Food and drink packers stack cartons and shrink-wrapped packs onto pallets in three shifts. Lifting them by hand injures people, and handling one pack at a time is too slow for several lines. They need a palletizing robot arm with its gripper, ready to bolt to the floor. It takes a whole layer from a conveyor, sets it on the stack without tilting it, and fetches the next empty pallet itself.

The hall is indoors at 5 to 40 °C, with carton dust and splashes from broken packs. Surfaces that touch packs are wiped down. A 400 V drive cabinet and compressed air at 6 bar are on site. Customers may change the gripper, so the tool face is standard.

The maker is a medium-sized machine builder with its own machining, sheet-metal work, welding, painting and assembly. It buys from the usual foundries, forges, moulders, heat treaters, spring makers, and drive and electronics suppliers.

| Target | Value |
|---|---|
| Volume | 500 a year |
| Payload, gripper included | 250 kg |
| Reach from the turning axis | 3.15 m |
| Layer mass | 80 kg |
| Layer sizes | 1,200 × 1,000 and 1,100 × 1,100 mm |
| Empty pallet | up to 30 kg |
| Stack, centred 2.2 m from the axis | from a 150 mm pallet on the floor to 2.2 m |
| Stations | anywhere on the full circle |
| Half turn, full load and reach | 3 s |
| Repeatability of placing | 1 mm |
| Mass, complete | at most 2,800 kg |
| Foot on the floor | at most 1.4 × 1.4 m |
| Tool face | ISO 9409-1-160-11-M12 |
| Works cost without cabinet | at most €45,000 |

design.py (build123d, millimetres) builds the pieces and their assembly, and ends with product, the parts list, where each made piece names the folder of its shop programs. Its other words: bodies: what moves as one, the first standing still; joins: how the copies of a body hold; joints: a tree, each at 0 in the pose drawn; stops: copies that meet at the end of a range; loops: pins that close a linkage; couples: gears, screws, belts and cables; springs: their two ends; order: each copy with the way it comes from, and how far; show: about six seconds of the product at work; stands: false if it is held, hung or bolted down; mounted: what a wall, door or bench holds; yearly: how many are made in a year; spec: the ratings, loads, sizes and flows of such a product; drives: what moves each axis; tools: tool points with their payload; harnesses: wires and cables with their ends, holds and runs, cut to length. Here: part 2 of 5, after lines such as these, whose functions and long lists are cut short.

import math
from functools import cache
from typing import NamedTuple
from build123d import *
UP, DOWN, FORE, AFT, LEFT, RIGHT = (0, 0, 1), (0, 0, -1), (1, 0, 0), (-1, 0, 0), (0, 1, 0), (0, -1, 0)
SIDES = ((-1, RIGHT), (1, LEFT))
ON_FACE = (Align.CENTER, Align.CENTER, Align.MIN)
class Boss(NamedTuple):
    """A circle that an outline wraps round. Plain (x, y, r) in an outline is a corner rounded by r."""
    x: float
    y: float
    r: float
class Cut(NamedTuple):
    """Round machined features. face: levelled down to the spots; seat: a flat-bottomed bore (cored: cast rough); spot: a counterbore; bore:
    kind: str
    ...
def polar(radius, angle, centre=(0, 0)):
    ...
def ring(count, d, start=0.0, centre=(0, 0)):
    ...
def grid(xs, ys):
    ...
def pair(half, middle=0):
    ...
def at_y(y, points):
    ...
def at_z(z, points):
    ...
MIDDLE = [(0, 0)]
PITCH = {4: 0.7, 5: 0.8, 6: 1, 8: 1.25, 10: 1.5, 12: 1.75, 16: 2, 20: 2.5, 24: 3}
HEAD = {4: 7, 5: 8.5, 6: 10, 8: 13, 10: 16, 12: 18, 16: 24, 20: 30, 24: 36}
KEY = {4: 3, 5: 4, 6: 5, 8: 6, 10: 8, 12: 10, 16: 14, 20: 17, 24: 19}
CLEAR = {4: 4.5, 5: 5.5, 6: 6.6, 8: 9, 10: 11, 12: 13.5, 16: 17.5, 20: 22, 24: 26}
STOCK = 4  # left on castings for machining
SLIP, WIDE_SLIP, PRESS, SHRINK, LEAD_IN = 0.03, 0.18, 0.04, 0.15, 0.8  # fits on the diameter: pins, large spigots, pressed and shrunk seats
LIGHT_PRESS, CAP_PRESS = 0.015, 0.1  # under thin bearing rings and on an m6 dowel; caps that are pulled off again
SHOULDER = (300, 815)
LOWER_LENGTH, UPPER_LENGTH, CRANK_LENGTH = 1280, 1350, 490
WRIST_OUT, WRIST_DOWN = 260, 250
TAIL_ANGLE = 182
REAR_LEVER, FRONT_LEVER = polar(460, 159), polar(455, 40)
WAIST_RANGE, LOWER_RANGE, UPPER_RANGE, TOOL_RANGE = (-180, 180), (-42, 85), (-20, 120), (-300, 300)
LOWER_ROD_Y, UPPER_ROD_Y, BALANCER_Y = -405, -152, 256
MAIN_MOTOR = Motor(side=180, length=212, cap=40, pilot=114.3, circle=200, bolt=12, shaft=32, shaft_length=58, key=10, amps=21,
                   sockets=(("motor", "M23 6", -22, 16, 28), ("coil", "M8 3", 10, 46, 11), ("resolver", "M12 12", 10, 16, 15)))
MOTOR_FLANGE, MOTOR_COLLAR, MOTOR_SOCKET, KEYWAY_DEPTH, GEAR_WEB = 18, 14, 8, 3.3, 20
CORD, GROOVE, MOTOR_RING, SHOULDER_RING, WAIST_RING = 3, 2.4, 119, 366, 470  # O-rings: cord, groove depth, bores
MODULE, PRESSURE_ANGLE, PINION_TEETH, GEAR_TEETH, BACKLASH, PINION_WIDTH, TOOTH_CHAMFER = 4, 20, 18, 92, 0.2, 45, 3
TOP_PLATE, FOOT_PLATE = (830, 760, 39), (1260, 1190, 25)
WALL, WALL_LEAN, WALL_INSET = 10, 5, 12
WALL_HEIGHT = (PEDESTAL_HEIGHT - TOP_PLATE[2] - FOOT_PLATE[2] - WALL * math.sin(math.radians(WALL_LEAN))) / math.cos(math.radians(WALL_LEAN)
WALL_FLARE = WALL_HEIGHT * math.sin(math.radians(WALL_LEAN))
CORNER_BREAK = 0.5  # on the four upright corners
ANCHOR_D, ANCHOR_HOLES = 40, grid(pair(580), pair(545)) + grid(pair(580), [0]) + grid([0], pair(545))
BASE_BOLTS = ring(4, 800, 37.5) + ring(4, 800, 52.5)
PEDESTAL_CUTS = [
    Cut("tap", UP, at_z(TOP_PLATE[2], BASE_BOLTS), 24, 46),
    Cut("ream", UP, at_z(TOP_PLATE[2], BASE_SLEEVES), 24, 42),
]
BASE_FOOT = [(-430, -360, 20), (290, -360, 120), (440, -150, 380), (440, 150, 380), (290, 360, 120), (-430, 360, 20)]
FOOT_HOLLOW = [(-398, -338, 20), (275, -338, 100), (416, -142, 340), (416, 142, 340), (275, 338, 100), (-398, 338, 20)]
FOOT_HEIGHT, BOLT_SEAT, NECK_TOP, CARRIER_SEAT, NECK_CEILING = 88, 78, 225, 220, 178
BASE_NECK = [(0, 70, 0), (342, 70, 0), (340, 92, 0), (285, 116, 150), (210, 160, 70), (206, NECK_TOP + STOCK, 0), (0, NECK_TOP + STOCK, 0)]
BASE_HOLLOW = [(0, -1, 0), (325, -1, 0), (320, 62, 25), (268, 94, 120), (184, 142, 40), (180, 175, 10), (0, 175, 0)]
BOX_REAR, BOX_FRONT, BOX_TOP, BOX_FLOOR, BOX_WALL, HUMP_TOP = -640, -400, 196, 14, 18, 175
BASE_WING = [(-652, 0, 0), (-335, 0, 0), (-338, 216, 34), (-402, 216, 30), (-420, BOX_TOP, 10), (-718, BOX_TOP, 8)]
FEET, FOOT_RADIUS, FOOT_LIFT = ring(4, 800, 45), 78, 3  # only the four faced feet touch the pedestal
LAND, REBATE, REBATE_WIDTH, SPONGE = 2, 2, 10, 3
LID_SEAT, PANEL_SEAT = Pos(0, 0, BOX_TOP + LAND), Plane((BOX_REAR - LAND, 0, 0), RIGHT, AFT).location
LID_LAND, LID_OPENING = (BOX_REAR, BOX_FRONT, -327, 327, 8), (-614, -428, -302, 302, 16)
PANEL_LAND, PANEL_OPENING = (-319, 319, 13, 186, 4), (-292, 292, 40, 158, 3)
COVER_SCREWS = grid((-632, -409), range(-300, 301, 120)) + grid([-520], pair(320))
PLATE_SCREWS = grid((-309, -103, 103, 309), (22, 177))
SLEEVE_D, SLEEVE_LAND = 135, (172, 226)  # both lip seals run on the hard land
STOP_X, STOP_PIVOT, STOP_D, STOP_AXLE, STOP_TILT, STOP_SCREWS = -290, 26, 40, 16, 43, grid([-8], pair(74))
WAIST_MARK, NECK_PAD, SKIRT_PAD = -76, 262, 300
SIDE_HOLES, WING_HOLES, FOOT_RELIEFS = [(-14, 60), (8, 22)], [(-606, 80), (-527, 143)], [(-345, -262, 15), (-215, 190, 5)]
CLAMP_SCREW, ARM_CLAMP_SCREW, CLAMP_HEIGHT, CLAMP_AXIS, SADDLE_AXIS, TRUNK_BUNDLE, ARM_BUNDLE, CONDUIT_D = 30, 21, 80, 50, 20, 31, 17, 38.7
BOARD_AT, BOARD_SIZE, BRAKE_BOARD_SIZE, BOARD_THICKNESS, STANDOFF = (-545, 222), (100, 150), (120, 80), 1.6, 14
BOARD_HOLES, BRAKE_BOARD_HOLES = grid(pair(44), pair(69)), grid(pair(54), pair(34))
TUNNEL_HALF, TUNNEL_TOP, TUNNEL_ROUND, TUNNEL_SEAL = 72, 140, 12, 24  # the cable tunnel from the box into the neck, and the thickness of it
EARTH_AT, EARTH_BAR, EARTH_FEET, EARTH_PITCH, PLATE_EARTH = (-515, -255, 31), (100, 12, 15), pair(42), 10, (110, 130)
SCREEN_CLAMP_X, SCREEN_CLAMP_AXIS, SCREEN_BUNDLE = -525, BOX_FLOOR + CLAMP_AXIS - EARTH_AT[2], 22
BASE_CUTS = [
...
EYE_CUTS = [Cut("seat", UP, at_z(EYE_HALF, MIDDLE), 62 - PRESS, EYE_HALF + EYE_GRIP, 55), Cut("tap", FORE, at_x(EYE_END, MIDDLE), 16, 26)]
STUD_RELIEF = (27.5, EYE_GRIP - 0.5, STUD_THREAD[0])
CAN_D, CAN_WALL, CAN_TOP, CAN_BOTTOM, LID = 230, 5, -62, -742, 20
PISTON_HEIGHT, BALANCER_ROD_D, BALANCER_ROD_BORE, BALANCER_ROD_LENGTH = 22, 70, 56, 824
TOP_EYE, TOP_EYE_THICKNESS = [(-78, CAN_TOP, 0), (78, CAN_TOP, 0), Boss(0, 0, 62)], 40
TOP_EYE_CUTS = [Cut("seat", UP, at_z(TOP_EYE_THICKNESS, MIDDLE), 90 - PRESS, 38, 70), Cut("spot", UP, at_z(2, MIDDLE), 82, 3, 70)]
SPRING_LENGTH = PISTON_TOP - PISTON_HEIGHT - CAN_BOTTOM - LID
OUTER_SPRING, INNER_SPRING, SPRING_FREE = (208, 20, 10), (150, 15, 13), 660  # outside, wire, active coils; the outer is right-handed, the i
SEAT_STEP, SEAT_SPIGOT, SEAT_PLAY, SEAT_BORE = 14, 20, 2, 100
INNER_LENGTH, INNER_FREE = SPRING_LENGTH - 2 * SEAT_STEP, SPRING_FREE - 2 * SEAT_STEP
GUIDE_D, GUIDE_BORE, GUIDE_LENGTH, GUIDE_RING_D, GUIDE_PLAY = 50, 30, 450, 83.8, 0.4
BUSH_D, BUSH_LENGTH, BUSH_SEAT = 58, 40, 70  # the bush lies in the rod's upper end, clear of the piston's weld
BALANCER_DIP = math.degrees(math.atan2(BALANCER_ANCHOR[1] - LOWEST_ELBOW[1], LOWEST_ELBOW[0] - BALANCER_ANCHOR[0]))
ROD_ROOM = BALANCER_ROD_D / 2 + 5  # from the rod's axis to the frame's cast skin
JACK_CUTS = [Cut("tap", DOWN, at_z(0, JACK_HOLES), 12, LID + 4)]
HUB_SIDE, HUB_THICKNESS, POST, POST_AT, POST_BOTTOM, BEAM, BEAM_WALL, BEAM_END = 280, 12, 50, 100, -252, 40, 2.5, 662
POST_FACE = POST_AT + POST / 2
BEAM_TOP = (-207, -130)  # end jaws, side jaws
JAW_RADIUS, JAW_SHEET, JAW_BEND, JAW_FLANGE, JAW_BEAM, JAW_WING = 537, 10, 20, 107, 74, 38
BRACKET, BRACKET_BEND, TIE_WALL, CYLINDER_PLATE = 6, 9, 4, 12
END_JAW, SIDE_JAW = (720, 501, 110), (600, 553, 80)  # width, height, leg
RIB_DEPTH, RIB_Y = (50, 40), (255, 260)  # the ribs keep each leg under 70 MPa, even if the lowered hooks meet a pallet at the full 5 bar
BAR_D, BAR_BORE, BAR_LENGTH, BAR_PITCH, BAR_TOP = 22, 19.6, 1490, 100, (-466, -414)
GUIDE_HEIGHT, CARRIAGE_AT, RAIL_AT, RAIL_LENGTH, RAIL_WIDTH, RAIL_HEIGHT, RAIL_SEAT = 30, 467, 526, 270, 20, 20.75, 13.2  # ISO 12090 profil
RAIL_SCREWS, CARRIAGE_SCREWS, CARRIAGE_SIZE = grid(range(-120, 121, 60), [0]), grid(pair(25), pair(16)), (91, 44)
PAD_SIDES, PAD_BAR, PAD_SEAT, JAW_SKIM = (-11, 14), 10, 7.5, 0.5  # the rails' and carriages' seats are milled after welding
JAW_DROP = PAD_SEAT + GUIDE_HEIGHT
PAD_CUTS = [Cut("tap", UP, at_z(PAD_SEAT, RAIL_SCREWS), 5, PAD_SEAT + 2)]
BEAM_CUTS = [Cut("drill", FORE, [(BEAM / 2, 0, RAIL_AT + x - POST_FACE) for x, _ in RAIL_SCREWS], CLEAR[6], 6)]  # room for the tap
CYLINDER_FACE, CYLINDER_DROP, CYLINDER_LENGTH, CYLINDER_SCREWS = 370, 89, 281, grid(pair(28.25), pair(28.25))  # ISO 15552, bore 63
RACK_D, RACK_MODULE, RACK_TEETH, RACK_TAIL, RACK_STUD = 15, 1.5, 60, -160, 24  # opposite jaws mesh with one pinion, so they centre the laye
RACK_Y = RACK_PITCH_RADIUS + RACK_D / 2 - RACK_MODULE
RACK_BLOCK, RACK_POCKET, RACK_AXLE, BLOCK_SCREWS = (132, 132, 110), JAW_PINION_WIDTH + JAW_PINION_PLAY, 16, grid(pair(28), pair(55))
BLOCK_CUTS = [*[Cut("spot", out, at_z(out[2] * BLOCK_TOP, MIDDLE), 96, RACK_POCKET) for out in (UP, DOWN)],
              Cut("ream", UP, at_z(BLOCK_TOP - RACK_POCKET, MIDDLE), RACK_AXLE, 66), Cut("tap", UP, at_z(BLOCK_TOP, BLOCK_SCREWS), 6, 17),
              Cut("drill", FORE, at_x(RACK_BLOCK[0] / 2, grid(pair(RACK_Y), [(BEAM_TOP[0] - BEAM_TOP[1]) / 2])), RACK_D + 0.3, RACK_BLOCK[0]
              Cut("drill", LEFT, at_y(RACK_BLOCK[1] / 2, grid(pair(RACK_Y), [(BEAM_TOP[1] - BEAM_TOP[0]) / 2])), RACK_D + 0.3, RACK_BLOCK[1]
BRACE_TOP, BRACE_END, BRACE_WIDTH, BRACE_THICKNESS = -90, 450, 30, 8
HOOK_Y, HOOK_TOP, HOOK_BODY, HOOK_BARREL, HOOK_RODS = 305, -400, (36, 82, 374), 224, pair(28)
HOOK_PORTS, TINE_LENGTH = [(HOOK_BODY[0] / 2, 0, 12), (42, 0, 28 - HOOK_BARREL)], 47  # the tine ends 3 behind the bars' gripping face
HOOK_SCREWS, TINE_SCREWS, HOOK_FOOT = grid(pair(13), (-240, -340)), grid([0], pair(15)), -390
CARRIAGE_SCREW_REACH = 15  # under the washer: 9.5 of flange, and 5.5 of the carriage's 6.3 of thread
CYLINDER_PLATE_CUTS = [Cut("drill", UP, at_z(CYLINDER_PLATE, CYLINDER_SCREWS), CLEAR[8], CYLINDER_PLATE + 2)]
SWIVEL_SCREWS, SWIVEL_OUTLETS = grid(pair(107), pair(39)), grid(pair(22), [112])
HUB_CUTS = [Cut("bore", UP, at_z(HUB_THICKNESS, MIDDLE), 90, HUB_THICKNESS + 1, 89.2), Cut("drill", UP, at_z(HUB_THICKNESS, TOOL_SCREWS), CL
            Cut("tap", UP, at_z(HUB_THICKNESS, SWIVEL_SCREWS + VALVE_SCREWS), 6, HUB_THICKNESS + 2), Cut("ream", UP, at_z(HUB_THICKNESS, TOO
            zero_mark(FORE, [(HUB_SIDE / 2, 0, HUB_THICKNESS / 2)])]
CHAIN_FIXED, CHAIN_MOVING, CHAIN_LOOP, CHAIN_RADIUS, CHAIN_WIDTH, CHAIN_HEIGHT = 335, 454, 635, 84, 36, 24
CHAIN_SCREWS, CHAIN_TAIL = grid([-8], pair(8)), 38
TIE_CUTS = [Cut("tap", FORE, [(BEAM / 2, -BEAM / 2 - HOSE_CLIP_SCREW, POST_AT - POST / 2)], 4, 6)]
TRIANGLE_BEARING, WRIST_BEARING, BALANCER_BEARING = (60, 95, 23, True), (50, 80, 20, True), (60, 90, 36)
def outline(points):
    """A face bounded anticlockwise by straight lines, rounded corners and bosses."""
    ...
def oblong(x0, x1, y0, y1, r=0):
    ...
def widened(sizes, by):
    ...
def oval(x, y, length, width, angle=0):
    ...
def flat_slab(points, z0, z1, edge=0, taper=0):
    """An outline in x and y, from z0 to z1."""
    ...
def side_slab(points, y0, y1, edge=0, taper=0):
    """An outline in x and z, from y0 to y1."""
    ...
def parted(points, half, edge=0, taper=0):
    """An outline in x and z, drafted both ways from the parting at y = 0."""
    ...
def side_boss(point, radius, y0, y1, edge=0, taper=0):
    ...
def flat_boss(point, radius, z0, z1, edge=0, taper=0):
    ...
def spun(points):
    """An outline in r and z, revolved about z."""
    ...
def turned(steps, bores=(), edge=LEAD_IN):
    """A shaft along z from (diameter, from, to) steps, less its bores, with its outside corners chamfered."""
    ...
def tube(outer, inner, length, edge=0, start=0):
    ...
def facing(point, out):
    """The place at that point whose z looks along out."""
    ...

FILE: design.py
def cutters(cuts):
    """The metal that these features take away."""
    solids = []
    for cut in cuts:
        r = cut.d / 2
        if cut.kind == "face":
            profile = [(r, 0), (r, cut.depth + 1), (0, cut.depth + 1), (0, 0)]
        elif cut.kind == "tap":
            core, floor = r - PITCH[cut.d] / 2, -cut.depth - 2 * PITCH[cut.d]
            profile = [(0, floor), (core, floor), (core, -cut.depth), (r, -cut.depth), (r, 1), (0, 1)]
        elif cut.kind in ("seat", "cored", "ream", "bore"):
            profile = [(0, -cut.depth), (r, -cut.depth), (r, -LEAD_IN), (r + LEAD_IN, 0), (0, 0)]
        else:
            profile = [(0, -cut.depth), (r, -cut.depth), (r, 1), (0, 1)]
        tool = spun([(*p, 0) for p in profile])
        solids += [facing(spot, cut.out) * tool for spot in cut.spots]
    return solids


def machine(cuts):
    """Cuts these features into the part that is being built."""
    for cut in cuts:
        add(cutters([cut]), mode=Mode.SUBTRACT)


# Castings: each is a skin, less the rooms that its cores leave, less what is machined

@cache
def base_skin():
    with BuildPart() as part:
        for s, _ in SIDES:
            add(side_slab(BASE_WING, s * 330, s * 365))
        add(flat_slab(oblong(BOX_REAR, BOX_FRONT, -340, 340), 0, BOX_TOP))
        add(flat_slab(oblong(-800, 0, -360, 360), 0, 250, taper=2), mode=Mode.INTERSECT)
        add([seat * flat_slab(oblong(*land), -LAND, STOCK) for seat, land in ((LID_SEAT, LID_LAND), (PANEL_SEAT, PANEL_LAND))])
        add(flat_slab(BASE_FOOT, 0, FOOT_HEIGHT, 12, 2))
        # A pocket for each pair of bolts
        add([flat_slab(oval(*polar(397, angle), 172, 68, angle + 90), FOOT_HEIGHT + 1, BOLT_SEAT + STOCK, taper=30) for angle in range(45, 360, 90)], mode=Mode.SUBTRACT)
        add(spun(BASE_NECK))
        add(flat_slab(oblong(-450, -120, -100, 100, 30), 0, HUMP_TOP + STOCK, 20, 3))
        # The pad for the zero mark, and the rib in front of the neck
        add(Rot(0, 0, WAIST_MARK) * flat_slab(oblong(190, NECK_PAD, -42, 42, 8), FOOT_HEIGHT - 10, 170, 5))
        add(flat_slab(oblong(220, 372, -45, 45, 25), FOOT_HEIGHT - 10, 120, 12, 8))
    return part.part


@cache
def base_rooms():
    inside = BOX_REAR + BOX_WALL
    with BuildPart() as pockets:
        add(flat_slab(FOOT_HOLLOW, -STOCK - 1, FOOT_HEIGHT - 24, 8))
        # Ribs: a ring under the neck, the cable tunnel, one at each bolt, and the four pads
        add([flat_boss((0, 0), 348, -10, FOOT_HEIGHT), flat_slab(oblong(-450, 0, -92, 92), -10, FOOT_HEIGHT)], mode=Mode.SUBTRACT)
        add([flat_slab(oval(x, y, 300, 48, math.degrees(math.atan2(y, x))), -10, FOOT_HEIGHT) for x, y in BASE_BOLTS], mode=Mode.SUBTRACT)
        add([flat_boss(point, 80, -10, 38) for point in FEET], mode=Mode.SUBTRACT)
    seats = [flat_slab(seat, 0, EARTH_AT[2] + 3, taper=2) for seat in (oval(*EARTH_AT[:2], 108, 22), oval(SCREEN_CLAMP_X, 0, 68, 26, 90))]
    return [spun(BASE_HOLLOW), *pockets.solids(), *[flat_slab(oval(*polar(345, angle), 90, 36, angle), 38, FOOT_HEIGHT - 24) for angle in range(45, 360, 90)],
            flat_slab(oblong(inside, BOX_FRONT - 14, -326, 326, 16), BOX_TOP - 22, BOX_FLOOR, 6) - seats,
            *[seat * flat_slab(oblong(*opening), -40, STOCK + 1) for seat, opening in ((LID_SEAT, LID_OPENING), (PANEL_SEAT, PANEL_OPENING))],
            flat_slab(oblong(BOX_FRONT - 40, -150, *pair(TUNNEL_HALF), 14), BOX_FLOOR, TUNNEL_TOP, TUNNEL_ROUND),
            *[side_slab([(x0 - height, -10, 0), (x1 + height, -10, 0), (x1, height, 4), (x0, height, 4)], s * 336, s * 364) for x0, x1, height in FOOT_RELIEFS for s, _ in SIDES]]


def base_relief():
    """The raw underside stands clear of the four feet."""
    return flat_slab(oblong(-700, 445, -366, 366), -STOCK - 1, FOOT_LIFT) - [flat_boss(point, FOOT_RADIUS, -10, 10) for point in FEET]


def make_base():
    with BuildPart() as part:
        add(base_skin())
        add(base_rooms(), mode=Mode.SUBTRACT)
        add(base_relief(), mode=Mode.SUBTRACT)
        add([seat * flat_slab(widened(land, 1), 0, STOCK + 1) for seat, land in ((LID_SEAT, LID_LAND), (PANEL_SEAT, PANEL_LAND))], mode=Mode.SUBTRACT)
        add(LID_SEAT * flat_slab(widened(LID_OPENING, REBATE_WIDTH), -REBATE, 0), mode=Mode.SUBTRACT)
        machine(BASE_CUTS)
    return part.part


def damper_posts():
    seat = ARM_BACK_DAMPER[2]
    return [*[DAMPER_SHELF * side_slab(oblong(*pair(ARM_DAMPER[0] / 2 + 5, -2), -28, 0, 3), s * (CHEEK_IN + 20), s * (DAMPER_Y - ARM_DAMPER[1] / 2 - 2)) for s, _ in SIDES],
            *[side_slab(SHELF_RIB, *pair(14, y)) for y in pair(DAMPER_Y + 8)],
            flat_slab(oblong(CRANK_DAMPER[0], 400, -CHEEK_IN - 20, -66, 12), DECK_TOP - 10, CRANK_DAMPER[2] + 34, 8),
            side_slab([(462, 625, 8), (500, 625, 8), (525, CRANK_TOP_DAMPER[2], 3), (470, CRANK_TOP_DAMPER[2], 3)], -CHEEK_IN - 10, -CRANK_DISC_IN + 2),
            ARM_BACK * side_slab([(170, seat, 4), (232, seat, 4), (208, seat + 56, 12), (150, seat + 56, 8)], CHEEK_IN + 10, ARM_BACK_DAMPER[1] - 26)]


@cache
def frame_skin():
    with BuildPart() as part:
        add(flat_slab(DECK, DECK_BOTTOM, DECK_TOP, 8))
        add(flat_boss((0, 0), SKIRT_RADIUS, DECK_BOTTOM, SKIRT_BOTTOM))
        add(side_slab(RIGHT_CHEEK, -CHEEK_IN, -CHEEK_OUT, 16, CHEEK_DRAFT))
        add(side_slab(LEFT_CHEEK, CHEEK_IN, CHEEK_OUT, 16, CHEEK_DRAFT))
        add(flat_boss(WAIST_MOTOR_AT, 120, DECK_BOTTOM + 4, DECK_TOP + 1))
        add([flat_boss(point, r, DECK_TOP, MOTOR_SEAT + STOCK) for r, points in ((75, [WAIST_MOTOR_AT]), (14, WAIST_MOTOR_SCREWS)) for point in points])
        add(side_boss(ROD_ANCHOR, 44, 30 - CHEEK_OUT, LOWER_ROD_Y + PIN_SEAT - STOCK, taper=4))
        add(side_slab(BALANCER_LUG, BALANCER_Y - PIN_SEAT - 3, HUB_FACE + 1, 2))
        add(side_boss(BALANCER_ANCHOR, 36, CHEEK_IN, BALANCER_Y - PIN_SEAT + STOCK))
        # The relief in lug and crown into which the balancer's rod dips
        relief = side_slab(oblong(EYE_SHOULDER - 7, 300, -ROD_ROOM, ROD_ROOM, 8), CHEEK_OUT + 1, BALANCER_Y - ROD_ROOM, taper=1)
        add(Pos(*at_y(0, [BALANCER_ANCHOR])) * Rot(0, BALANCER_DIP, 0) * relief, mode=Mode.SUBTRACT)
        for s, _ in SIDES:
            add(side_boss((34, 615), 22, s * (CHEEK_OUT - 10), s * (CHEEK_OUT + 6), taper=10))
            # The recess for the calibration sensor
            add(side_slab(oval(*polar(CHEEK_RECESS + 40, 18, SHOULDER), 80, 56, 18), s * (CHEEK_OUT + 1), s * 250, taper=3), mode=Mode.SUBTRACT)
        add(damper_posts())
        # The lug that meets the stop pin, and the pad for the zero mark
        add(flat_slab(oblong(274, 316, -20, 20, 5), DECK_BOTTOM, 256))
        add(Rot(0, 0, WAIST_MARK) * flat_slab(oblong(278, SKIRT_PAD, -36, 36, 5), DECK_BOTTOM, SKIRT_BOTTOM - 2))
    return part.part


@cache
def frame_rooms():
    return [flat_boss((0, 0), 273, SKIRT_BOTTOM - 1, CASE_SEAT - 3),
            flat_boss((0, 0), 234, CASE_SEAT + 15, 402),
            flat_boss((0, 0), 70, 390, DECK_TOP + 1),
            flat_boss(WAIST_MOTOR_AT, 52, MOTOR_SEAT + STOCK + 1, 352),
            flat_boss(WAIST_MOTOR_AT, 62, MOTOR_SEAT - 12, 372),
            side_boss(ROD_ANCHOR, 18, -CHEEK_IN, -CHEEK_OUT),
            *[room for (s, _), pocket in zip(SIDES, CHEEK_POCKETS) for room in (
                side_boss(SHOULDER, REDUCER_D / 2 + 4, s * (CHEEK_IN - 1), s * (FLANGE_SEAT_Y - 15)),
                side_boss(SHOULDER, REDUCER_FLANGE_D / 2 + 2.5, s * (FLANGE_SEAT_Y + 3), s * (CHEEK_OUT + 1)),
                side_slab(pocket, s * (CHEEK_IN - 1), s * (CHEEK_OUT - 26)) - side_boss(SHOULDER, 238, 0, s * CHEEK_OUT) - damper_posts(),
                side_slab(oval(*CABLE_WINDOW), s * (CHEEK_OUT - 50), s * (CHEEK_OUT + 1)))]]


def make_frame():
    with BuildPart() as part:
        add(frame_skin())
        add(frame_rooms(), mode=Mode.SUBTRACT)
        machine(FRAME_CUTS)
    return part.part


@cache
def lower_arm_skin():
    with BuildPart() as part:
        add(parted(LOWER_OUTLINE, LOWER_HALF, 28, 2.5))
        add(side_boss((0, 0), 162, FOOT_GAP + 8, HUB_FACE + STOCK, taper=1.5))
        for s, _ in SIDES:
            add(side_boss(ELBOW, 66, s * FORK_GAP, s * (FORK_FACE + STOCK), taper=3))
        add(flat_slab(oval(HATCH_X, 0, HATCH[0] + 6, HATCH[1] + 6), 36, HATCH_Z))
        for x, y, z in ELBOW_DAMPERS:
            add(flat_boss((x, y), 28, 36, z))
    return part.part


@cache
def lower_arm_rooms():
    return [parted(LOWER_HOLLOW, LOWER_WALL_IN, 16, 2.5),
            side_slab(FOOT_OPENING, -FOOT_GAP, FOOT_GAP),
            side_slab(FORK_OPENING, -FORK_GAP, FORK_GAP),
            side_boss((0, 0), 122, 0, OUTPUT_Y - 48, 20),
            side_boss((0, 0), 46, 100, HUB_FACE + STOCK + 1),
            side_boss((0, 0), 68, 0, -LOWER_HALF - 1),
            flat_slab(oval(HATCH_X, 0, HATCH[0] - 46, HATCH[1] - 36), 10, HATCH_Z + 1),
            flat_slab(oblong(870, 926, -62, 62, 14), 10, 50)]


def make_lower_arm():
    with BuildPart() as part:
        add(lower_arm_skin())
        add(lower_arm_rooms(), mode=Mode.SUBTRACT)
        machine(LOWER_CUTS)
    return part.part


@cache
def crank_skin():
    with BuildPart() as part:
        add(side_slab(CRANK_ARM, -200, 100))
        add(flat_slab(CRANK_PLAN, -100, 300), mode=Mode.INTERSECT)
        fillet(part.edges().filter_by(Axis.Y, reverse=True).filter_by(Axis.Z, reverse=True), 10)
        add(side_slab(CRANK_DISC, -CRANK_DISC_IN, 4 - HUB_FACE, 8, 2))
        add(Rot(0, TAIL_ANGLE - UPPER_RANGE[1] - OVERRUN, 0) * side_slab(CRANK_LUG, -CRANK_DISC_IN, 8 - HUB_FACE, 3, 1))
        add(side_boss((0, 0), 160, 20 - HUB_FACE, -HUB_FACE - STOCK, taper=2))
        for s, _ in SIDES:
            add(side_boss(CRANK_PIN, 51, s * (CLEVIS_FACE - 12), s * (CLEVIS_FACE + STOCK), taper=3))
    return part.part


@cache
def crank_rooms():
    return [side_slab(CRANK_SLOT, -CLEVIS_GAP, CLEVIS_GAP), side_slab(CRANK_POCKET, 100, -170) & flat_slab(CRANK_POCKET_PLAN, 0, 300)]


def make_crank():
    with BuildPart() as part:
        add(crank_skin())
        add(crank_rooms(), mode=Mode.SUBTRACT)
        machine(CRANK_CUTS)
    return part.part


@cache
def parallel_rod_skin():
    with BuildPart() as part:
        add(parted(ROD_OUTLINE, ROD_HALF - 3, 10, 3))
        for s, _ in SIDES:
            add(side_slab(oval(LOWER_LENGTH / 2, 0, LOWER_LENGTH - 190, 52), s * ROD_HALF, s * 14, 6, 30), mode=Mode.SUBTRACT)
            for end in ((0, 0), ELBOW):
                add(side_boss(end, 58, s * 10, s * (ROD_HALF + STOCK * (s < 0)), taper=3))
    return part.part


@cache
def parallel_rod_rooms():
    return [side_boss(end, 39, -ROD_HALF - STOCK - 1, ROD_HALF + 1) for end in ((0, 0), ELBOW)]


def make_parallel_rod():
    with BuildPart() as part:
        add(parallel_rod_skin())
        add(parallel_rod_rooms(), mode=Mode.SUBTRACT)
        machine(PARALLEL_CUTS)
    return part.part


@cache
def upper_arm_skin():
    with BuildPart() as part:
        add(parted(UPPER_OUTLINE, UPPER_HALF, 20, 3))
        add(parted(TAIL_LUG, 18, 5, 3))
        # Bosses for the user's own cabling, and the recesses round the cable clamps' screws
        add([side_boss(point, 12, UPPER_HALF - 6, DRESS_BOSS_FACE, 1, 5) for point in DRESS_BOSSES])
        add([side_slab(oval(x, z, 70, 28, slope + 90), s * (UPPER_HALF + 1), s * (UPPER_HALF - CLAMP_RECESS), taper=30) for x, z, slope in UPPER_CLAMPS for s, _ in SIDES], mode=Mode.SUBTRACT)
        # The windows' flared rims
        add([side_slab(oval(x, z, length + 22, width + 22, angle), s * (UPPER_HALF + 1), s * (UPPER_HALF - 6), taper=50) for x, z, length, width, angle in UPPER_WINDOWS for s, _ in SIDES], mode=Mode.SUBTRACT)
        for s, _ in SIDES:
            for point, radius, face in ((TAIL, 53, CLEVIS_FACE), ((0, 0), 68, LUG_FACE), (TIP, 52, TIP_FACE)):
                add(side_boss(point, radius, s * 55, s * (face + STOCK), taper=3))
    return part.part


@cache
def upper_arm_rooms():
    through = LUG_FACE + STOCK + 1
    return [parted(UPPER_HOLLOW, UPPER_WALL_IN, 12, 3),
            side_slab(LUG_OPENING, -LUG_GAP, LUG_GAP),
            side_slab(TAIL_SLOT, -CLEVIS_GAP, CLEVIS_GAP),
            side_slab(TIP_OPENING, -LUG_GAP, LUG_GAP),
            side_boss((0, 0), 44, -through, through),
            side_boss(TIP, 35, -through, through),
            *[side_slab(oval(*window), -through, through) for window in UPPER_WINDOWS]]


def make_upper_arm():
    with BuildPart() as part:
        add(upper_arm_skin())
        add(upper_arm_rooms(), mode=Mode.SUBTRACT)
        machine(UPPER_CUTS)
    return part.part


def drawn_boss(point, radius, y0, band, y1, edge=0):
    """A boss from y0 to y1, with draft to both ends from the band in which the parting crosses it."""
    return [side_boss(point, radius, band[0], y0, taper=1), side_boss(point, radius, *band), side_boss(point, radius, band[1], y1, edge, 1)]

@cache
def triangle_skin():
    with BuildPart() as part:
        add(TRIANGLE_PLANE * parted(TRIANGLE_OUTLINE, TRIANGLE_RIM, 8, TRIANGLE_DRAFT))
        for s, _ in SIDES:
            add(TRIANGLE_PLANE * side_slab(TRIANGLE_PANEL, s * (TRIANGLE_RIM + 1), s * TRIANGLE_WEB, 4, TRIANGLE_SKEW + 1), mode=Mode.SUBTRACT)
            add(TRIANGLE_PLANE * side_slab(TRIANGLE_WINDOW, s * TRIANGLE_RIM, 0, taper=2), mode=Mode.SUBTRACT)
        add(drawn_boss((0, 0), 62, TRIANGLE_HUB[1] - STOCK, (-287, -222), TRIANGLE_HUB[0] + STOCK))
        for pin, y, _ in ROD_FORKS:
            add(drawn_boss(pin, 47, y - EAR_OUT - STOCK, pair(EYE_HALF, y), y + EAR_IN, 8))
            # The root that ties both ears to the plate's upper rim
            inward = -math.copysign(1, pin[0])
            root = [Boss(pin[0], pin[1] + 8, 34), Boss(pin[0] + inward * 115, pin[1] + 12 + inward * 17, 20)]
            add(Pos(0, y + 10, 0) * parted(root, 46, 12))
    return part.part


@cache
def triangle_rooms():
    swings = [side_slab([Boss(*pin, 24), Boss(*polar(330, a, pin), 24), (*polar(480, (a + b) / 2, pin), 0), Boss(*polar(330, b, pin), 24)], *pair(TUBE_D / 2 + 4, y))
              - side_boss(pin, 48, *pair(40, y)) for pin, y, (a, b) in ROD_FORKS]
    return [side_boss((0, 0), 42, TRIANGLE_HUB[0] + STOCK + 1, TRIANGLE_HUB[1] - STOCK - 1), *swings,
            *[side_boss(pin, 52, y - EYE_GAP, y + PIN_SEAT + 3) - side_boss(pin, 18.5, y + EYE_GAP, y + EAR_IN) for pin, y, _ in ROD_FORKS]]


def make_triangle():
    with BuildPart() as part:
        add(triangle_skin())
        add(triangle_rooms(), mode=Mode.SUBTRACT)
        machine(TRIANGLE_CUTS)
    return part.part


@cache
def wrist_housing_skin():
    with BuildPart() as part:
        add(side_slab(WRIST_HORN, -WRIST_IN, -WRIST_SIDE, 12, 3))
        add(side_slab(HORN_PANEL, -WRIST_SIDE - 1, 12 - WRIST_SIDE, 5, 25), mode=Mode.SUBTRACT)
        add(side_slab(WRIST_CHEEK, WRIST_IN, WRIST_SIDE, 12, 3))
        add(flat_boss(TOOL_AXIS, POT_RADIUS, POT_BOTTOM + 2, POT_TOP, 5))
        add(flat_boss(TOOL_AXIS, 106, POT_BOTTOM - STOCK, POT_TOP))
        add(flat_slab(oblong(WRIST_CLAMP[0], 200, -WRIST_IN - 10, WRIST_IN + 10, 8), POT_BOTTOM + 6, POT_TOP - 6))
        add(side_boss(FRONT_LEVER, 39, 14 - WRIST_SIDE, UPPER_ROD_Y + PIN_SEAT - STOCK, taper=3))
        for s, _ in SIDES:
            add(side_boss((0, 0), 53, s * (WRIST_SIDE - 20), s * (WRIST_FACE + STOCK), taper=3))
    return part.part


@cache
def wrist_housing_rooms():
    return [flat_boss(TOOL_AXIS, 86, POT_BOTTOM + 25, POT_TOP + 30), side_boss((0, 0), 25, *pair(WRIST_FACE + STOCK + 1)),
            *[flat_boss((162, y), 12, POT_BOTTOM - 1, POT_TOP - 20, 6) for y in pair(74)]]


def make_wrist_housing():
    with BuildPart() as part:
        add(wrist_housing_skin())
        add(wrist_housing_rooms(), mode=Mode.SUBTRACT)
        machine(WRIST_CUTS)
    return part.part


@cache
def shoulder_cover_skin():
    with BuildPart() as part:
        add(flat_boss((0, 0), COVER_D / 2, -STOCK, COVER_RIM + 2, 4, 2))
        add(flat_boss((0, 0), 128, COVER_RIM, COVER_PAD + STOCK, taper=15))
        for point in OIL_PLUGS:
            add(flat_boss(point, 22, COVER_RIM, COVER_PAD - 2, 2, 15))
    return part.part


def motor_bosses():
    """They keep the threads of the motor's screws out of the oil."""
    return [flat_boss(point, 14, 11, 0.5 - STOCK, 2, 5) for point in ring(4, MAIN_MOTOR.circle, 45)]


def shoulder_cover_room():
    return flat_boss((0, 0), COVER_HOLLOW / 2, -STOCK - 1, 10, 2) - motor_bosses()


def make_shoulder_cover():
    with BuildPart() as part:
        add(shoulder_cover_skin())
        add(shoulder_cover_room(), mode=Mode.SUBTRACT)
        machine(COVER_CUTS[:-1])
        add(motor_bosses())
        machine(COVER_CUTS[-1:])
    return part.part


def rod_eye_skin(stock=0):
    with BuildPart() as part:
        Cylinder(EYE_D / 2, 2 * EYE_HALF)
        fillet(part.edges().filter_by(GeomType.CIRCLE), 4)
        spigot, shoulder, end = SPIGOT_D / 2 + stock, EYE_SHOULDER + stock, EYE_END + stock
        add(Rot(0, 90, 0) * spun([(0, 30, 0), (15, 30, 0), (16, 50, 0), (22, 60, 0), (22, shoulder, 0), (spigot, shoulder, 0), (spigot, end, 0), (0, end, 0)]))
        Hole(EYE_CUTS[0].void / 2)
    return part.part


def make_rod_eye():
    with BuildPart() as part:
        add(rod_eye_skin())
        machine(EYE_CUTS)
    return part.part


# Plate and sheet

def pierced(points, holes=(), windows=()):
    """A flat outline with round holes, as (diameter, places), and windows."""
    with BuildSketch() as sketch:
        add(outline(points))
        for d, places in holes:
            with Locations(*places):
                Circle(d / 2, mode=Mode.SUBTRACT)
        for window in windows:
            add(outline(window), mode=Mode.SUBTRACT)
    return sketch.face()


def centred(length, width, r=0, centre=(0, 0)):
    return oblong(*pair(length / 2, centre[0]), *pair(width / 2, centre[1]), r)


def shifted(points, by):
    return [(x + by[0], y + by[1]) for x, y in points]


def plate(face, thickness, cuts=()):
    with BuildPart() as part:
        extrude(face, thickness, dir=UP)
        machine(cuts)
    return part.part


def angled(leg, flange, width, thickness, radius):
    """Sheet whose leg ends at y = 0, where it bends up square into the flange."""
    bend = Axis((0, 0, thickness + radius), FORE)
    with BuildPart() as part:
        extrude(leg, thickness, dir=UP)
        revolve(Plane.XZ * outline(oblong(*pair(width / 2), 0, thickness)), bend, 90)
        extrude(flange.rotate(bend, 90), thickness, dir=RIGHT)
    return part.part


def make_pedestal_top():
    return plate(pierced(centred(*TOP_PLATE[:2], 10), [(300, MIDDLE)]), TOP_PLATE[2], PEDESTAL_CUTS)


def make_pedestal_foot():
    return plate(pierced(centred(*FOOT_PLATE[:2], 30), [(ANCHOR_D, ANCHOR_HOLES)], [centred(900, 830, 80)]), FOOT_PLATE[2])


def pedestal_wall(top):
    half = top / 2
    return plate(outline([(-half - WALL_FLARE, 0, 0), (half + WALL_FLARE, 0, 0), (half, WALL_HEIGHT, 0), (-half, WALL_HEIGHT, 0)]), WALL)


def make_pedestal_side():
    with BuildPart() as part:
        add(pedestal_wall(TOP_PLATE[0] - 2 * WALL_INSET))
        chamfer(part.edges().group_by(Axis.Z)[-1].filter_by(Axis.X, reverse=True), CORNER_BREAK)
    return part.part


def make_pedestal_end():
    return pedestal_wall(TOP_PLATE[1] - 2 * WALL_INSET - 2 * WALL - 0.1)


def make_box_cover():
    return plate(pierced(oblong(-712, BOX_FRONT, -346, 346, 4), [(CLEAR[6], COVER_SCREWS)], [oblong(-426, -390, *pair(22, s * 348)) for s, _ in SIDES]), COVER_SHEET)


COVER_GASKET, PLATE_GASKET = [(widened(opening, REBATE_WIDTH - 0.5), [], [widened(opening, 1)]) for opening in (LID_OPENING, PANEL_OPENING)]  # closed-cell EPDM
BUTTON_MEMBRANE = centred(*GUARD), [(CLEAR[4], GUARD_SCREWS)], []


def make_cover_gasket():
    return plate(pierced(*COVER_GASKET), SPONGE)


def make_connector_plate():
    holes = [(CLEAR[6], PLATE_SCREWS), (20.4, list(ROUND_SOCKETS.values())), (4, POWER_SCREWS + shifted(BRAKE_BOARD_HOLES + GUARD_SCREWS, BRAKE_BOARD_AT)), (6, [PLATE_EARTH]),
             (10, shifted(BUTTONS, BRAKE_BOARD_AT))]
    with BuildPart() as part:
        add(plate(pierced(oblong(*PANEL_LAND), holes, [centred(76, 46, 3, POWER_SOCKET)]), PLATE))
        # The gasket's groove
        add(plate(pierced(widened(PANEL_OPENING, REBATE_WIDTH), [], [oblong(*PANEL_OPENING)]), REBATE), mode=Mode.SUBTRACT)
    return part.part


def make_plate_gasket():
    return plate(pierced(*PLATE_GASKET), SPONGE)


def make_button_guard():
    """Only a fingertip reaches the brake buttons at the bottom of its holes."""
    return plate(pierced(centred(*GUARD), [(18, BUTTONS), (CLEAR[4], GUARD_SCREWS)]), PLATE)


def make_button_membrane():
    return plate(pierced(*BUTTON_MEMBRANE), GASKET)


def make_hatch():
    return plate(pierced(oval(0, 0, *HATCH), [(CLEAR[6], HATCH_SCREWS)]), HATCH_SHEET)


def dress_bracket_sheet():
    """Leg, flange, width, thickness and bend radius of the bracket that holds the conduit. The feed-through's stator rides on its own bearings:
    the flange passes 5 above it and only keeps it from turning, by a pin in a radial slot."""
    holes = [(CLEAR[8], [(x - DRESS_X, DRESS_BEND - z) for x, z in DRESS_SCREWS]), (CLEAR[6], grid([0], pair(ARM_CLAMP_SCREW, DRESS_BEND - CONDUIT_CLAMP_Z)))]
    leg = pierced([(-38, DRESS_BEND - CONDUIT_CLAMP_Z - 32, 12), (38, DRESS_BEND - CONDUIT_CLAMP_Z - 32, 12), (38, 0, 0), (-38, 0, 0)], holes)
    slot = oval(WRIST_OUT - DRESS_X, TORQUE_PIN_Y - WRIST_SIDE - BRACKET - BRACKET_BEND, TORQUE_PIN + 2 * STATOR_FLOAT, TORQUE_PIN + 0.5, 90)
    flange = pierced([(-38, 0, 0), (38, 0, 0), (38, 66, 8), (-38, 66, 8)], windows=[slot])
    return leg, flange, 76, BRACKET, BRACKET_BEND


def make_dress_bracket():
    return angled(*dress_bracket_sheet())


def make_measurement_board():
    return plate(pierced(centred(*BOARD_SIZE), [(4.3, BOARD_HOLES)]), BOARD_THICKNESS)


def make_brake_board():
    return plate(pierced(centred(*BRAKE_BOARD_SIZE), [(4.3, BRAKE_BOARD_HOLES)]), BOARD_THICKNESS)


# Turned and milled pieces of the joints

def make_locating_sleeve():
    return turned([(24 + PRESS, -30, -1), (24 - 2 * SLIP, -1, 24)], [(12, -30, 24)])


def make_cable_sleeve():
    with BuildPart() as part:
        add(turned([(SLEEVE_D - WIDE_SLIP, -4, 0), (174, 0, 7), (SLEEVE_D + 1, 7, SLEEVE_LAND[0]), (SLEEVE_D - SLIP, *SLEEVE_LAND)], [(123, -4, SLEEVE_LAND[1])], 1.5))
        machine(SLEEVE_CUTS)
    return part.part


def make_stop_bracket():
    with BuildPart() as part:
        Box(*STOP_BLOCK, align=ON_FACE)
        extrude(outline(centred(*STOP_SLOT)), STOP_BLOCK[2], dir=UP, mode=Mode.SUBTRACT)
        machine(STOP_CUTS)
    return part.part


def stop_pin_blank():
    """It holds the drive's peak torque at 150 MPa. A run into it at speed bends it, and it is then changed."""
    return turned([(STOP_D, -16, 82)], edge=2)


def make_stop_pin():
    with BuildPart() as part:
        add(stop_pin_blank())
        machine(STOP_PIN_CUTS)
    return part.part


def make_stop_spring():
    """Two of them stand the stop pin upright, so that the frame's lug always meets its flank: at the end of the slot they right it with 0.5 Nm, against 0.2 Nm of its weight."""
    return spring(STOP_SPRING, STOP_SPRING_LENGTH)


def gear_outline(teeth):
    """Involute teeth, the first on x."""
    pitch = MODULE * teeth / 2
    base, root, tip = pitch * math.cos(math.radians(PRESSURE_ANGLE)), pitch - 1.25 * MODULE, pitch + MODULE
    roll = lambda r: math.tan(math.acos(min(base / r, 1))) - math.acos(min(base / r, 1))
    half = lambda r: math.degrees((math.pi * MODULE / 2 - BACKLASH) / (2 * pitch) + roll(pitch) - roll(r))
    low = max(base, root)
    radii = [low + (tip - low) * (k / 5) ** 1.5 for k in range(6)]
    edges = []
    for k in range(teeth):
        middle = 360 * k / teeth
        for s in (-1, 1):
            edges.append(Edge.make_spline([Vector(polar(r, middle + s * half(r))) for r in radii]))
            if root < base:
                edges.append(Edge.make_line(polar(root, middle + s * half(root)), polar(base, middle + s * half(base))))
        edges.append(Edge.make_three_point_arc(*[polar(tip, middle + s * half(tip)) for s in (-1, 0, 1)]))
        edges.append(Edge.make_three_point_arc(*[polar(root, middle + a) for a in (half(root), 180 / teeth, 360 / teeth - half(root))]))
    face = Face(Wire(edges))
    return face.fillet_2d(2.1, [v for v in face.vertices() if math.hypot(v.X, v.Y) < root + 0.01]) if root < base else face


def keyway(motor, z0, z1):
    """The room for a DIN 6885 key in a hub."""
    return flat_slab(oblong(0, motor.shaft / 2 + KEYWAY_DEPTH, *pair(motor.key / 2)), z0, z1)


def pinion_blank(stock=0):
    """Its chamfers lead the teeth into mesh, and the H7 bore, warmed, onto the motor's k6 shaft. stock is left on the bore for grinding."""
    bore, mouth, tip = MAIN_MOTOR.shaft / 2 - stock, MAIN_MOTOR.shaft / 2 + LEAD_IN, MODULE * (PINION_TEETH / 2 + 1)
    half = [(bore, mouth - bore), (mouth, 0), (tip - TOOTH_CHAMFER, 0), (tip, TOOTH_CHAMFER)]
    return spun([(r, z, 0) for r, z in half] + [(r, PINION_WIDTH - z, 0) for r, z in half[::-1]])


def make_waist_pinion():
    with BuildPart() as part:
        extrude(gear_outline(PINION_TEETH), PINION_WIDTH, dir=UP)
        add(pinion_blank(), mode=Mode.INTERSECT)
        add(keyway(MAIN_MOTOR, 0, PINION_WIDTH), mode=Mode.SUBTRACT)
    return part.part


def make_crank_journal():
    return turned([(120 + LIGHT_PRESS, 62, 126), (128 + SHRINK, 126, OUTPUT_Y - 9), (140, OUTPUT_Y - 9, OUTPUT_Y - 0.2)], [(96, 62, OUTPUT_Y - 0.2)])


def make_bearing_spacer():
    return tube(129, 120.2, 28, LEAD_IN)


def clevis_pin(face, grip, head, screw_seat):
    """A headed pin: its neck sits in one ear of a fork, and its journal carries the bearings, which end grip from the middle."""
    end = -grip - CLEVIS_LAP
    with BuildPart() as part:
        add(turned([(50 - SLIP, end, grip), (60 - SLIP, grip, face), (CLEVIS_HEAD, face, face + head)], [(CLEAR[16], end, face + head)]))
        machine([Cut("spot", UP, at_z(face + head, MIDDLE), 26, face + head - screw_seat)])
    return part.part


def clevis_sleeve(face, grip, head, thread):
    """The pin's mate in the other ear; a screw draws the two onto the bearings."""
    floor = grip + CLEVIS_LAP + 4
    with BuildPart() as part:
        add(turned([(60 - SLIP, grip, face), (CLEVIS_HEAD, face, face + head)], [(50, grip, floor)]))
        machine([Cut("tap", DOWN, at_z(floor, MIDDLE), 16, thread)])
    return part.part


def lock_cuts(top):
    return [Cut("drill", UP, at_z(top, [(CLEVIS_LOCK, 0)]), CLEAR[6], 14)]


def make_rod_pin():
    with BuildPart() as part:
        add(clevis_pin(CLEVIS_FACE, ROD_GRIP, 8, ROD_SCREW_SEAT))
        machine(lock_cuts(CLEVIS_FACE + 8))
    return part.part


def make_rod_sleeve():
    return clevis_sleeve(CLEVIS_FACE + 0.5, ROD_GRIP, 8, 56)


def make_wrist_pin():
    return clevis_pin(WRIST_FACE + 0.5, WRIST_GRIP, 12, WRIST_SCREW_SEAT)


def make_wrist_spacer():
    """It takes the screw's 110 kN from cone to cone, at 130 MPa, and is ground to the measured arm for a preload of 3 kN."""
    return tube(60, 50.2, 2 * (WRIST_GRIP - WRIST_BEARING[2]), 0.5)


def make_wrist_sleeve():
    with BuildPart() as part:
        add(clevis_sleeve(WRIST_FACE, WRIST_GRIP, 12, 32))
        machine(lock_cuts(WRIST_FACE + 12))
    return part.part


def make_elbow_journal():
    return turned([(48 - WIDE_SLIP, JOURNAL_IN - 5, JOURNAL_IN), (65 + PRESS, JOURNAL_IN, 75), (80, 75, 89), (80 + PRESS, 89, 123), (76.5, 123, 128), (80, *JOURNAL_THREAD),
                   (72, 148, 180), (60 + PRESS, 180, JOURNAL_END)], [(THROUGH_BORE, JOURNAL_IN - 5, JOURNAL_END)])


def make_elbow_spacer():
    """The through rod clamps both journals against it with 220 kN, three quarters of the rod's proof load, so that they bend as one shaft
    and no clamping force passes a roller. The joint would open at 2.7 kNm; the balancer bends it with 1.8 at most.
    Its ground length sets the elbow's bearings; the two slotted nuts then only centre the shaft in the fork."""
    return tube(64.5, 48, 2 * JOURNAL_IN, 0.5)


def make_triangle_spacer():
    """Ground to the measured hub, it sets the triangle's bearings."""
    return tube(72, 60.2, TRIANGLE_CONES[1] - TRIANGLE_CONES[0], 0.5)


def make_thrust_washer():
    """It bears on the journal's end; the triangle's outer seal runs on its rim."""
    return turned([(72, 0, ELBOW_CAP_SEAT), (66 + CAP_PRESS, ELBOW_CAP_SEAT, 20)], [(THROUGH_BORE, 0, NUT_SEAT), (54, NUT_SEAT, 20)])


def make_elbow_cap():
    """A puller takes it by the groove."""
    return turned([(92, 0, CAP_GROOVE[1]), CAP_GROOVE, (92, CAP_GROOVE[2], 30)], [(66, 0, 27)], 1)


def make_eye_spacer():
    return tube(72, 60.2, 54, LEAD_IN)


def spanner_cuts(neck):
    return [Cut("drill", UP, at_z(neck + 8, ring(2, 50, 90)), 5, 4)]


def link_pin(neck, thread):
    """A pin that is screwed into a casting and clamps a rod eye's bearing, whose middle is z = 0."""
    pilot = thread[1] + 2 * PITCH[20]
    with BuildPart() as part:
        add(turned([(20, *thread), (16.4, thread[1], pilot), (30 - SLIP, pilot, EYE_GRIP), (38 - SLIP, EYE_GRIP, neck), (72, neck, neck + 8)], edge=1))
        machine(spanner_cuts(neck))
    return part.part


def make_link_pin():
    return link_pin(PIN_SEAT, LINK_THREAD)


def make_fork_pin():
    return link_pin(EAR_OUT + 0.5, PIN_THREAD)


def make_front_pin():
    """The triangle's front pin has a sunk face."""
    with BuildPart() as part:
        add(make_fork_pin())
        machine([Cut("spot", UP, at_z(FORK_PIN_FACE, MIDDLE), *PIN_RECESS)])
    return part.part


def make_pin_spacer():
    return tube(37, 30.2, PIN_SEAT - EYE_GRIP, 0.5)


def make_pin_collar():
    """It spreads the link pin's 60 kN of preload over 1,950 mm2 of the casting: 31 MPa, and 43 with twice the rod's greatest pull at rest."""
    flange, top = -EYE_HALF - 1, -EYE_GRIP
    return turned([(COLLAR_D, -PIN_SEAT - COLLAR_SINK, flange), (38, flange, top)], [(30.2, -PIN_SEAT - COLLAR_SINK, top)], 0.5)


def make_anchor_stud():
    """Pressed through the frame's lug up to its collar; the middle of the balancer's eye is z = 0. The springs' 14 kN bend it with 66 MPa."""
    return turned([(STUD_D + STUD_PRESS, HUB_FACE + 2 - BALANCER_Y, -PIN_SEAT), (50, -PIN_SEAT, -EYE_HALF - 0.5), (37, -EYE_HALF - 0.5, -EYE_GRIP),
                   (30 - SLIP, -EYE_GRIP, EYE_GRIP - 0.5), STUD_RELIEF, (30, *STUD_THREAD)])


def make_lower_tube():
    return tube(TUBE_D, 30, LOWER_LENGTH - 2 * EYE_SHOULDER)


def make_upper_tube():
    return tube(TUBE_D, 30, UPPER_LENGTH - 2 * EYE_SHOULDER)


def disc_blank():
    return turned([(DISC_D, 0, DISC_HEIGHT), (80 - SLIP, DISC_HEIGHT, DISC_HEIGHT + 4)], [(100, 0, 8), (50, 8, DISC_HEIGHT + 4)])


def make_turning_disc():
    with BuildPart() as part:
        add(disc_blank())
        machine(DISC_CUTS)
        add(flat_slab(oval(*DISC_DOWEL, *DISC_SLOT), 0, DISC_HEIGHT), mode=Mode.SUBTRACT)
    return part.part


# Balancer

def make_balancer_can():
    return tube(CAN_D, CAN_D - 2 * CAN_WALL, CAN_TOP - CAN_BOTTOM - LID)


CAN_END = [(CAN_D, 0, LID / 2), (CAN_D - 2 * CAN_WALL - 0.6, LID / 2, LID)]


def spring_seat(disc, bore):
    """A disc with two spigots: the first centres the outer spring and carries the inner one, which the second centres."""
    face = disc[-1][2]
    step, top = face + SEAT_STEP, face + SEAT_STEP + SEAT_SPIGOT
    outer, inner = [d - 2 * wire - SEAT_PLAY for d, wire, _ in (OUTER_SPRING, INNER_SPRING)]
    return turned([*disc, (outer, face, step), (inner, step, top)], [(bore, 0, face), (SEAT_BORE, face, top)])


def balancer_lid_blank():
    return turned(CAN_END, [(GUIDE_D + 0.2, 0, LID)])


def make_balancer_lid():
    with BuildPart() as part:
        add(balancer_lid_blank())
        machine(JACK_CUTS)
    return part.part


def make_balancer_end():
    return spring_seat(CAN_END, 84)


def make_balancer_eye():
    return plate(outline(TOP_EYE), TOP_EYE_THICKNESS, TOP_EYE_CUTS)


def make_guide_tube():
    """It is welded to both faces of the lid."""
    return tube(GUIDE_D, GUIDE_BORE, GUIDE_LENGTH)


def make_guide_bush():
    """It slides on the greased guide tube, and keeps the piston clear of the can."""
    return tube(BUSH_D + PRESS, GUIDE_D + GUIDE_PLAY, BUSH_LENGTH, LEAD_IN)


def make_piston():
    return spring_seat([(CAN_D - 2 * CAN_WALL - 6, 0, PISTON_HEIGHT)], BALANCER_ROD_D + 0.2)


def piston_rod_blank():
    return tube(BALANCER_ROD_D, BALANCER_ROD_BORE, BALANCER_ROD_LENGTH)


def make_piston_rod():
    with BuildPart() as part:
        add(piston_rod_blank())
        machine([Cut("seat", UP, at_z(BALANCER_ROD_LENGTH, MIDDLE), BUSH_D, BUSH_SEAT)])
    return part.part


def make_rod_plug():
    return turned([(BALANCER_ROD_D, 0, 7), (BALANCER_ROD_BORE - 0.4, 7, 12)], [(30.1, 0, 12)])


def make_guide_ring():
    """Its barb snaps in behind the can's end."""
    bore = (BALANCER_ROD_D + GUIDE_PLAY) / 2
    return spun([(*point, 0) for point in ((bore + 1, -8), (49, -8), (49, 0), (GUIDE_RING_D / 2, 0), (GUIDE_RING_D / 2, LID + 0.2), (42.5, LID + 0.2), (42.5, LID + 2), (41, LID + 9),
                                           (bore + 1, LID + 9), (bore, LID + 8), (bore, -7))])


def spring(sizes, length):
    outer, wire, _ = sizes
    return tube(outer, outer - 2 * wire, length)


def make_outer_spring():
    return spring(OUTER_SPRING, SPRING_LENGTH)


def make_inner_spring():
    return spring(INNER_SPRING, INNER_LENGTH)


# Gripper

def hub_blank():
    return pierced(centred(HUB_SIDE, HUB_SIDE, 30), [(20, SWIVEL_OUTLETS), (HUB_CUTS[0].void, MIDDLE)])


def make_hub_plate():
    return plate(hub_blank(), HUB_THICKNESS, HUB_CUTS)


def make_centring_ring():
    return turned([(89.9, -10, 0), (99.9, 0, 7.9)], [(76, -10, 7.9)])


def box_tube(side, length, wall=BEAM_WALL):
    return plate(pierced(centred(side, side, 5), windows=[centred(side - 2 * wall, side - 2 * wall, 5 - wall)]), length)


def make_rail_pad():
    """The rail lies against the shoulder that milling leaves."""
    with BuildPart() as part:
        add(flat_slab(oblong(*pair(RAIL_LENGTH / 2), *PAD_SIDES), 0, PAD_BAR))
        add(flat_slab(oblong(*pair(RAIL_LENGTH / 2), PAD_SIDES[0], RAIL_WIDTH / 2), PAD_SEAT, PAD_BAR), mode=Mode.SUBTRACT)
        machine(PAD_CUTS)
    return part.part


def make_rack_block():
    with BuildPart() as part:
        Box(*RACK_BLOCK)
        machine(BLOCK_CUTS)
    return part.part


def make_rack_bridge():
    half = [(POST_AT - BEAM / 2, -35, 0), (POST_AT - BEAM / 2, 35, 0), (40, 66, 10), (-40, 66, 10)]
    return plate(pierced(half + [(-x, -y, r) for x, y, r in half], [(CLEAR[6], BLOCK_SCREWS), (12.4, MIDDLE)]), BRACKET)

def leg_rib(size, depth, tip):
    length = size[1] - JAW_SHEET - JAW_BEND - 12
    return plate(outline([(0, 0, 0), (length, 0, 0), (length, tip, 4), (90, depth, 200), (30, depth, 20), (0, 12, 4)]), BRACKET)


def make_end_jaw_rib():
    return leg_rib(END_JAW, RIB_DEPTH[0], 26)


def make_jaw_rib():
    return leg_rib(SIDE_JAW, RIB_DEPTH[1], 8)


def make_gripper_post():
    return box_tube(POST, -HUB_THICKNESS - POST_BOTTOM)


def make_gripper_beam():
    with BuildPart() as part:
        add(box_tube(BEAM, BEAM_END - POST_FACE))
        machine(BEAM_CUTS)
    return part.part


def make_gripper_tie():
    with BuildPart() as part:
        add(box_tube(BEAM, 2 * POST_AT - POST, TIE_WALL))
        machine(TIE_CUTS)
    return part.part


def brace_size(k):
    """Length of the underside, and slope, of the brace over an end beam (0) or a side beam (1)."""
    run, drop = BRACE_END - POST_FACE, BRACE_TOP - BEAM_TOP[k]
    return math.hypot(run, drop), math.degrees(math.atan2(drop, run))


def brace(k):
    length, slope = brace_size(k)
    mitre = BRACE_THICKNESS * math.tan(math.radians(slope))
    return side_slab([(0, 0, 0), (length, 0, 0), (length, BRACE_THICKNESS, 0), (-mitre, BRACE_THICKNESS, 0)], *pair(BRACE_WIDTH / 2))


def make_end_brace():
    return brace(0)


def make_side_brace():
    return brace(1)


def make_cylinder_plate():
    top = CYLINDER_DROP
    return plate(pierced([(-44, -44, 8), (44, -44, 8), (118, top - 24, 8), (118, top, 0), (-118, top, 0), (-118, top - 24, 8)], [(45.6, MIDDLE), (RACK_D + 3, grid(pair(RACK_Y), [0]))],
                         [oval(0, 59, 150, 30), oblong(-11, 11, -45, 0)]), CYLINDER_PLATE, CYLINDER_PLATE_CUTS)


def make_chain_seat():
    return plate(pierced(oblong(-28, 42, -108, 108, 4), [(4, CHAIN_SCREWS)]), BRACKET)


def jaw_sheet(size, hooks):
    """Leg, flange, width, thickness and bend radius of a jaw's portal."""
    width, height, leg = size
    half, inner, bend = width / 2, width / 2 - leg, JAW_SHEET + JAW_BEND
    foot, lintel = bend - height, bend - JAW_BEAM
    portal = [(-half, foot, 4), (-inner, foot, 4), (-inner, lintel, 45), (inner, lintel, 45), (inner, foot, 4), (half, foot, 4), (half, 0, 0), (-half, 0, 0)]
    axis = bend + JAW_DROP - JAW_SKIM - CYLINDER_DROP
    holes = [(CLEAR[16], [(0, axis)]), (CLEAR[10], [(-RACK_Y, axis)])]
    flange_holes = [(CLEAR[5], [(x + y, JAW_RADIUS - bend - CARRIAGE_AT + r) for x in pair(POST_AT) for r, y in CARRIAGE_SCREWS])]
    if hooks:
        top = BEAM_TOP[0] - BEAM - JAW_DROP + JAW_SKIM - bend
        holes.append((6, [(x + y, HOOK_TOP + z - top) for x in pair(HOOK_Y) for y, z in HOOK_SCREWS]))
        flange_holes.append((4, [(y, JAW_RADIUS - bend - CHAIN_MOVING - r) for r, y in CHAIN_SCREWS]))
    edge = [(half, 0, 0), (half, JAW_WING, 4), (160, JAW_WING, 20), (140, JAW_FLANGE - bend, 8)]
    flange = pierced(edge + [(-x, y, r) for x, y, r in edge[::-1]], flange_holes)
    return pierced(portal, holes), flange, width, JAW_SHEET, JAW_BEND


def jaw_portal(size, hooks):
    top = JAW_SHEET + JAW_BEND
    with BuildPart() as part:
        add(angled(*jaw_sheet(size, hooks)))
        add(side_slab(oblong(*pair(size[0]), 0, JAW_FLANGE + 1), top - JAW_SKIM, top + 1), mode=Mode.SUBTRACT)
    return part.part


def make_end_jaw():
    return jaw_portal(END_JAW, True)


def make_side_jaw():
    return jaw_portal(SIDE_JAW, False)


def make_jaw_bar():
    return tube(BAR_D, BAR_BORE, BAR_LENGTH)


def make_bar_plug():
    return turned([(BAR_D, -4, 0), (BAR_BORE + 0.1, 0, 12)], [(BAR_BORE - 4, 0, 12)])


def make_pallet_hook():
    return plate(pierced([(-TINE_LENGTH, -30, 10), (-12, -41, 20), (12, -41, 3), (12, 41, 3), (-12, 41, 20), (-TINE_LENGTH, 30, 10)], [(CLEAR[6], TINE_SCREWS)]), BRACKET)


# Bought parts

def hexagon(flats, z0, z1):
    return flat_slab([(*point, 0) for point in ring(6, flats / math.cos(math.radians(30)))], z0, z1)


@cache
def make_screw(d, length):
    """ISO 4762."""
    with BuildPart() as part:
        add(turned([(d, -length, 0), (HEAD[d], 0, d)], edge=d / 20))
        add(hexagon(KEY[d], 0.45 * d, d), mode=Mode.SUBTRACT)
    return part.part


def make_carriage_screw():
    """ISO 10644, M5 x 16. At 8 Nm it clamps with 9 kN; a grip pulls at it with 2."""
    with BuildPart() as part:
        add(turned([(5, -CARRIAGE_SCREW_REACH, 0), (10, 0, 1), (HEAD[5], 1, 6)], edge=0.25))
        add(hexagon(KEY[5], 3.25, 6), mode=Mode.SUBTRACT)
    return part.part


@cache
def make_nut(d, flats, height):
    with BuildPart() as part:
        add(hexagon(flats, 0, height))
        Hole(d / 2)
    return part.part


def make_lock_nut(d, flats, height, overall):
    with BuildPart() as part:
        add(make_nut(d, flats, height))
        add(spun([(d / 2, height, 0), (0.47 * flats, height, 0), (0.4 * flats, overall, 0), (d / 2, overall, 0)]))
    return part.part


def make_slotted_nut(d, face, outside, height, slot):
    """To the sizes of a KM nut."""
    with BuildPart() as part:
        add(turned([(face, 0, height / 5), (outside, height / 5, height)], [(d, 0, height)], 0))
        with PolarLocations(outside / 2, 4):
            Box(slot - 1, slot, 3 * height, mode=Mode.SUBTRACT)
    return part.part


def make_oil_plug():
    with BuildPart() as part:
        add(turned([(16, -12, 0), (22, 0, 4)], edge=0.3))
        add(hexagon(8, -3, 4), mode=Mode.SUBTRACT)
    return part.part


def make_grease_nipple():
    with BuildPart() as part:
        add(turned([(6, -5.5, 0), (4.5, 0, 7), (6.5, 7, 10.5)], edge=0.4))
        add(hexagon(7, 0, 3))
    return part.part


def make_spring_peg():
    """DIN 1469; z = 0 is the neck that takes the spring's hook."""
    (d, length), end = STOP_PEG, PEG_END - PEG_NECK
    return turned([(d + PRESS, end - length, -10), (d, -10, -1.5), (d - 2, -1.5, 1.5), (d, 1.5, end)], edge=0.4)


def make_standoff():
    with BuildPart() as part:
        add(hexagon(7, 0, STANDOFF))
        add(flat_boss((0, 0), 2, 0, -6))
        add(flat_boss((0, 0), 2, STANDOFF, STANDOFF - 9), mode=Mode.SUBTRACT)
    return part.part


def race(bore, outside, width, tapered, play=0):
    """The line on which a bearing's two rings meet: a cone or a barrel."""
    middle, rise = (bore + outside) / 4 - play, (outside - bore) / 12
    return [(middle - rise, 0, 0), (middle + rise, width, 0)] if tapered else [(middle - rise, 0, 0), (middle + rise, width / 2, width / 2), (middle - rise, width, 0)]


def make_inner_ring(bore, outside, width, tapered=False):
    return spun([(bore / 2, 0, 1), *race(bore, outside, width, tapered, 0.05), (bore / 2, width, 1)])


def make_outer_ring(bore, outside, width, tapered=False):
    return spun([(outside / 2, 0, 1), (outside / 2, width, 1), *race(bore, outside, width, tapered)[::-1]])


def make_ball_ring():
    """The inner ring of the balancer's spherical plain bearing."""
    bore, _, width = BALANCER_BEARING
    with BuildPart() as part:
        add(make_inner_ring(*BALANCER_BEARING))
        add(tube(bore + 8, bore, width + 8, 0.5, -4))
    return part.part


def make_o_ring(bore):
    with BuildPart() as part:
        Torus((bore + CORD) / 2, CORD / 2)
    return part.part
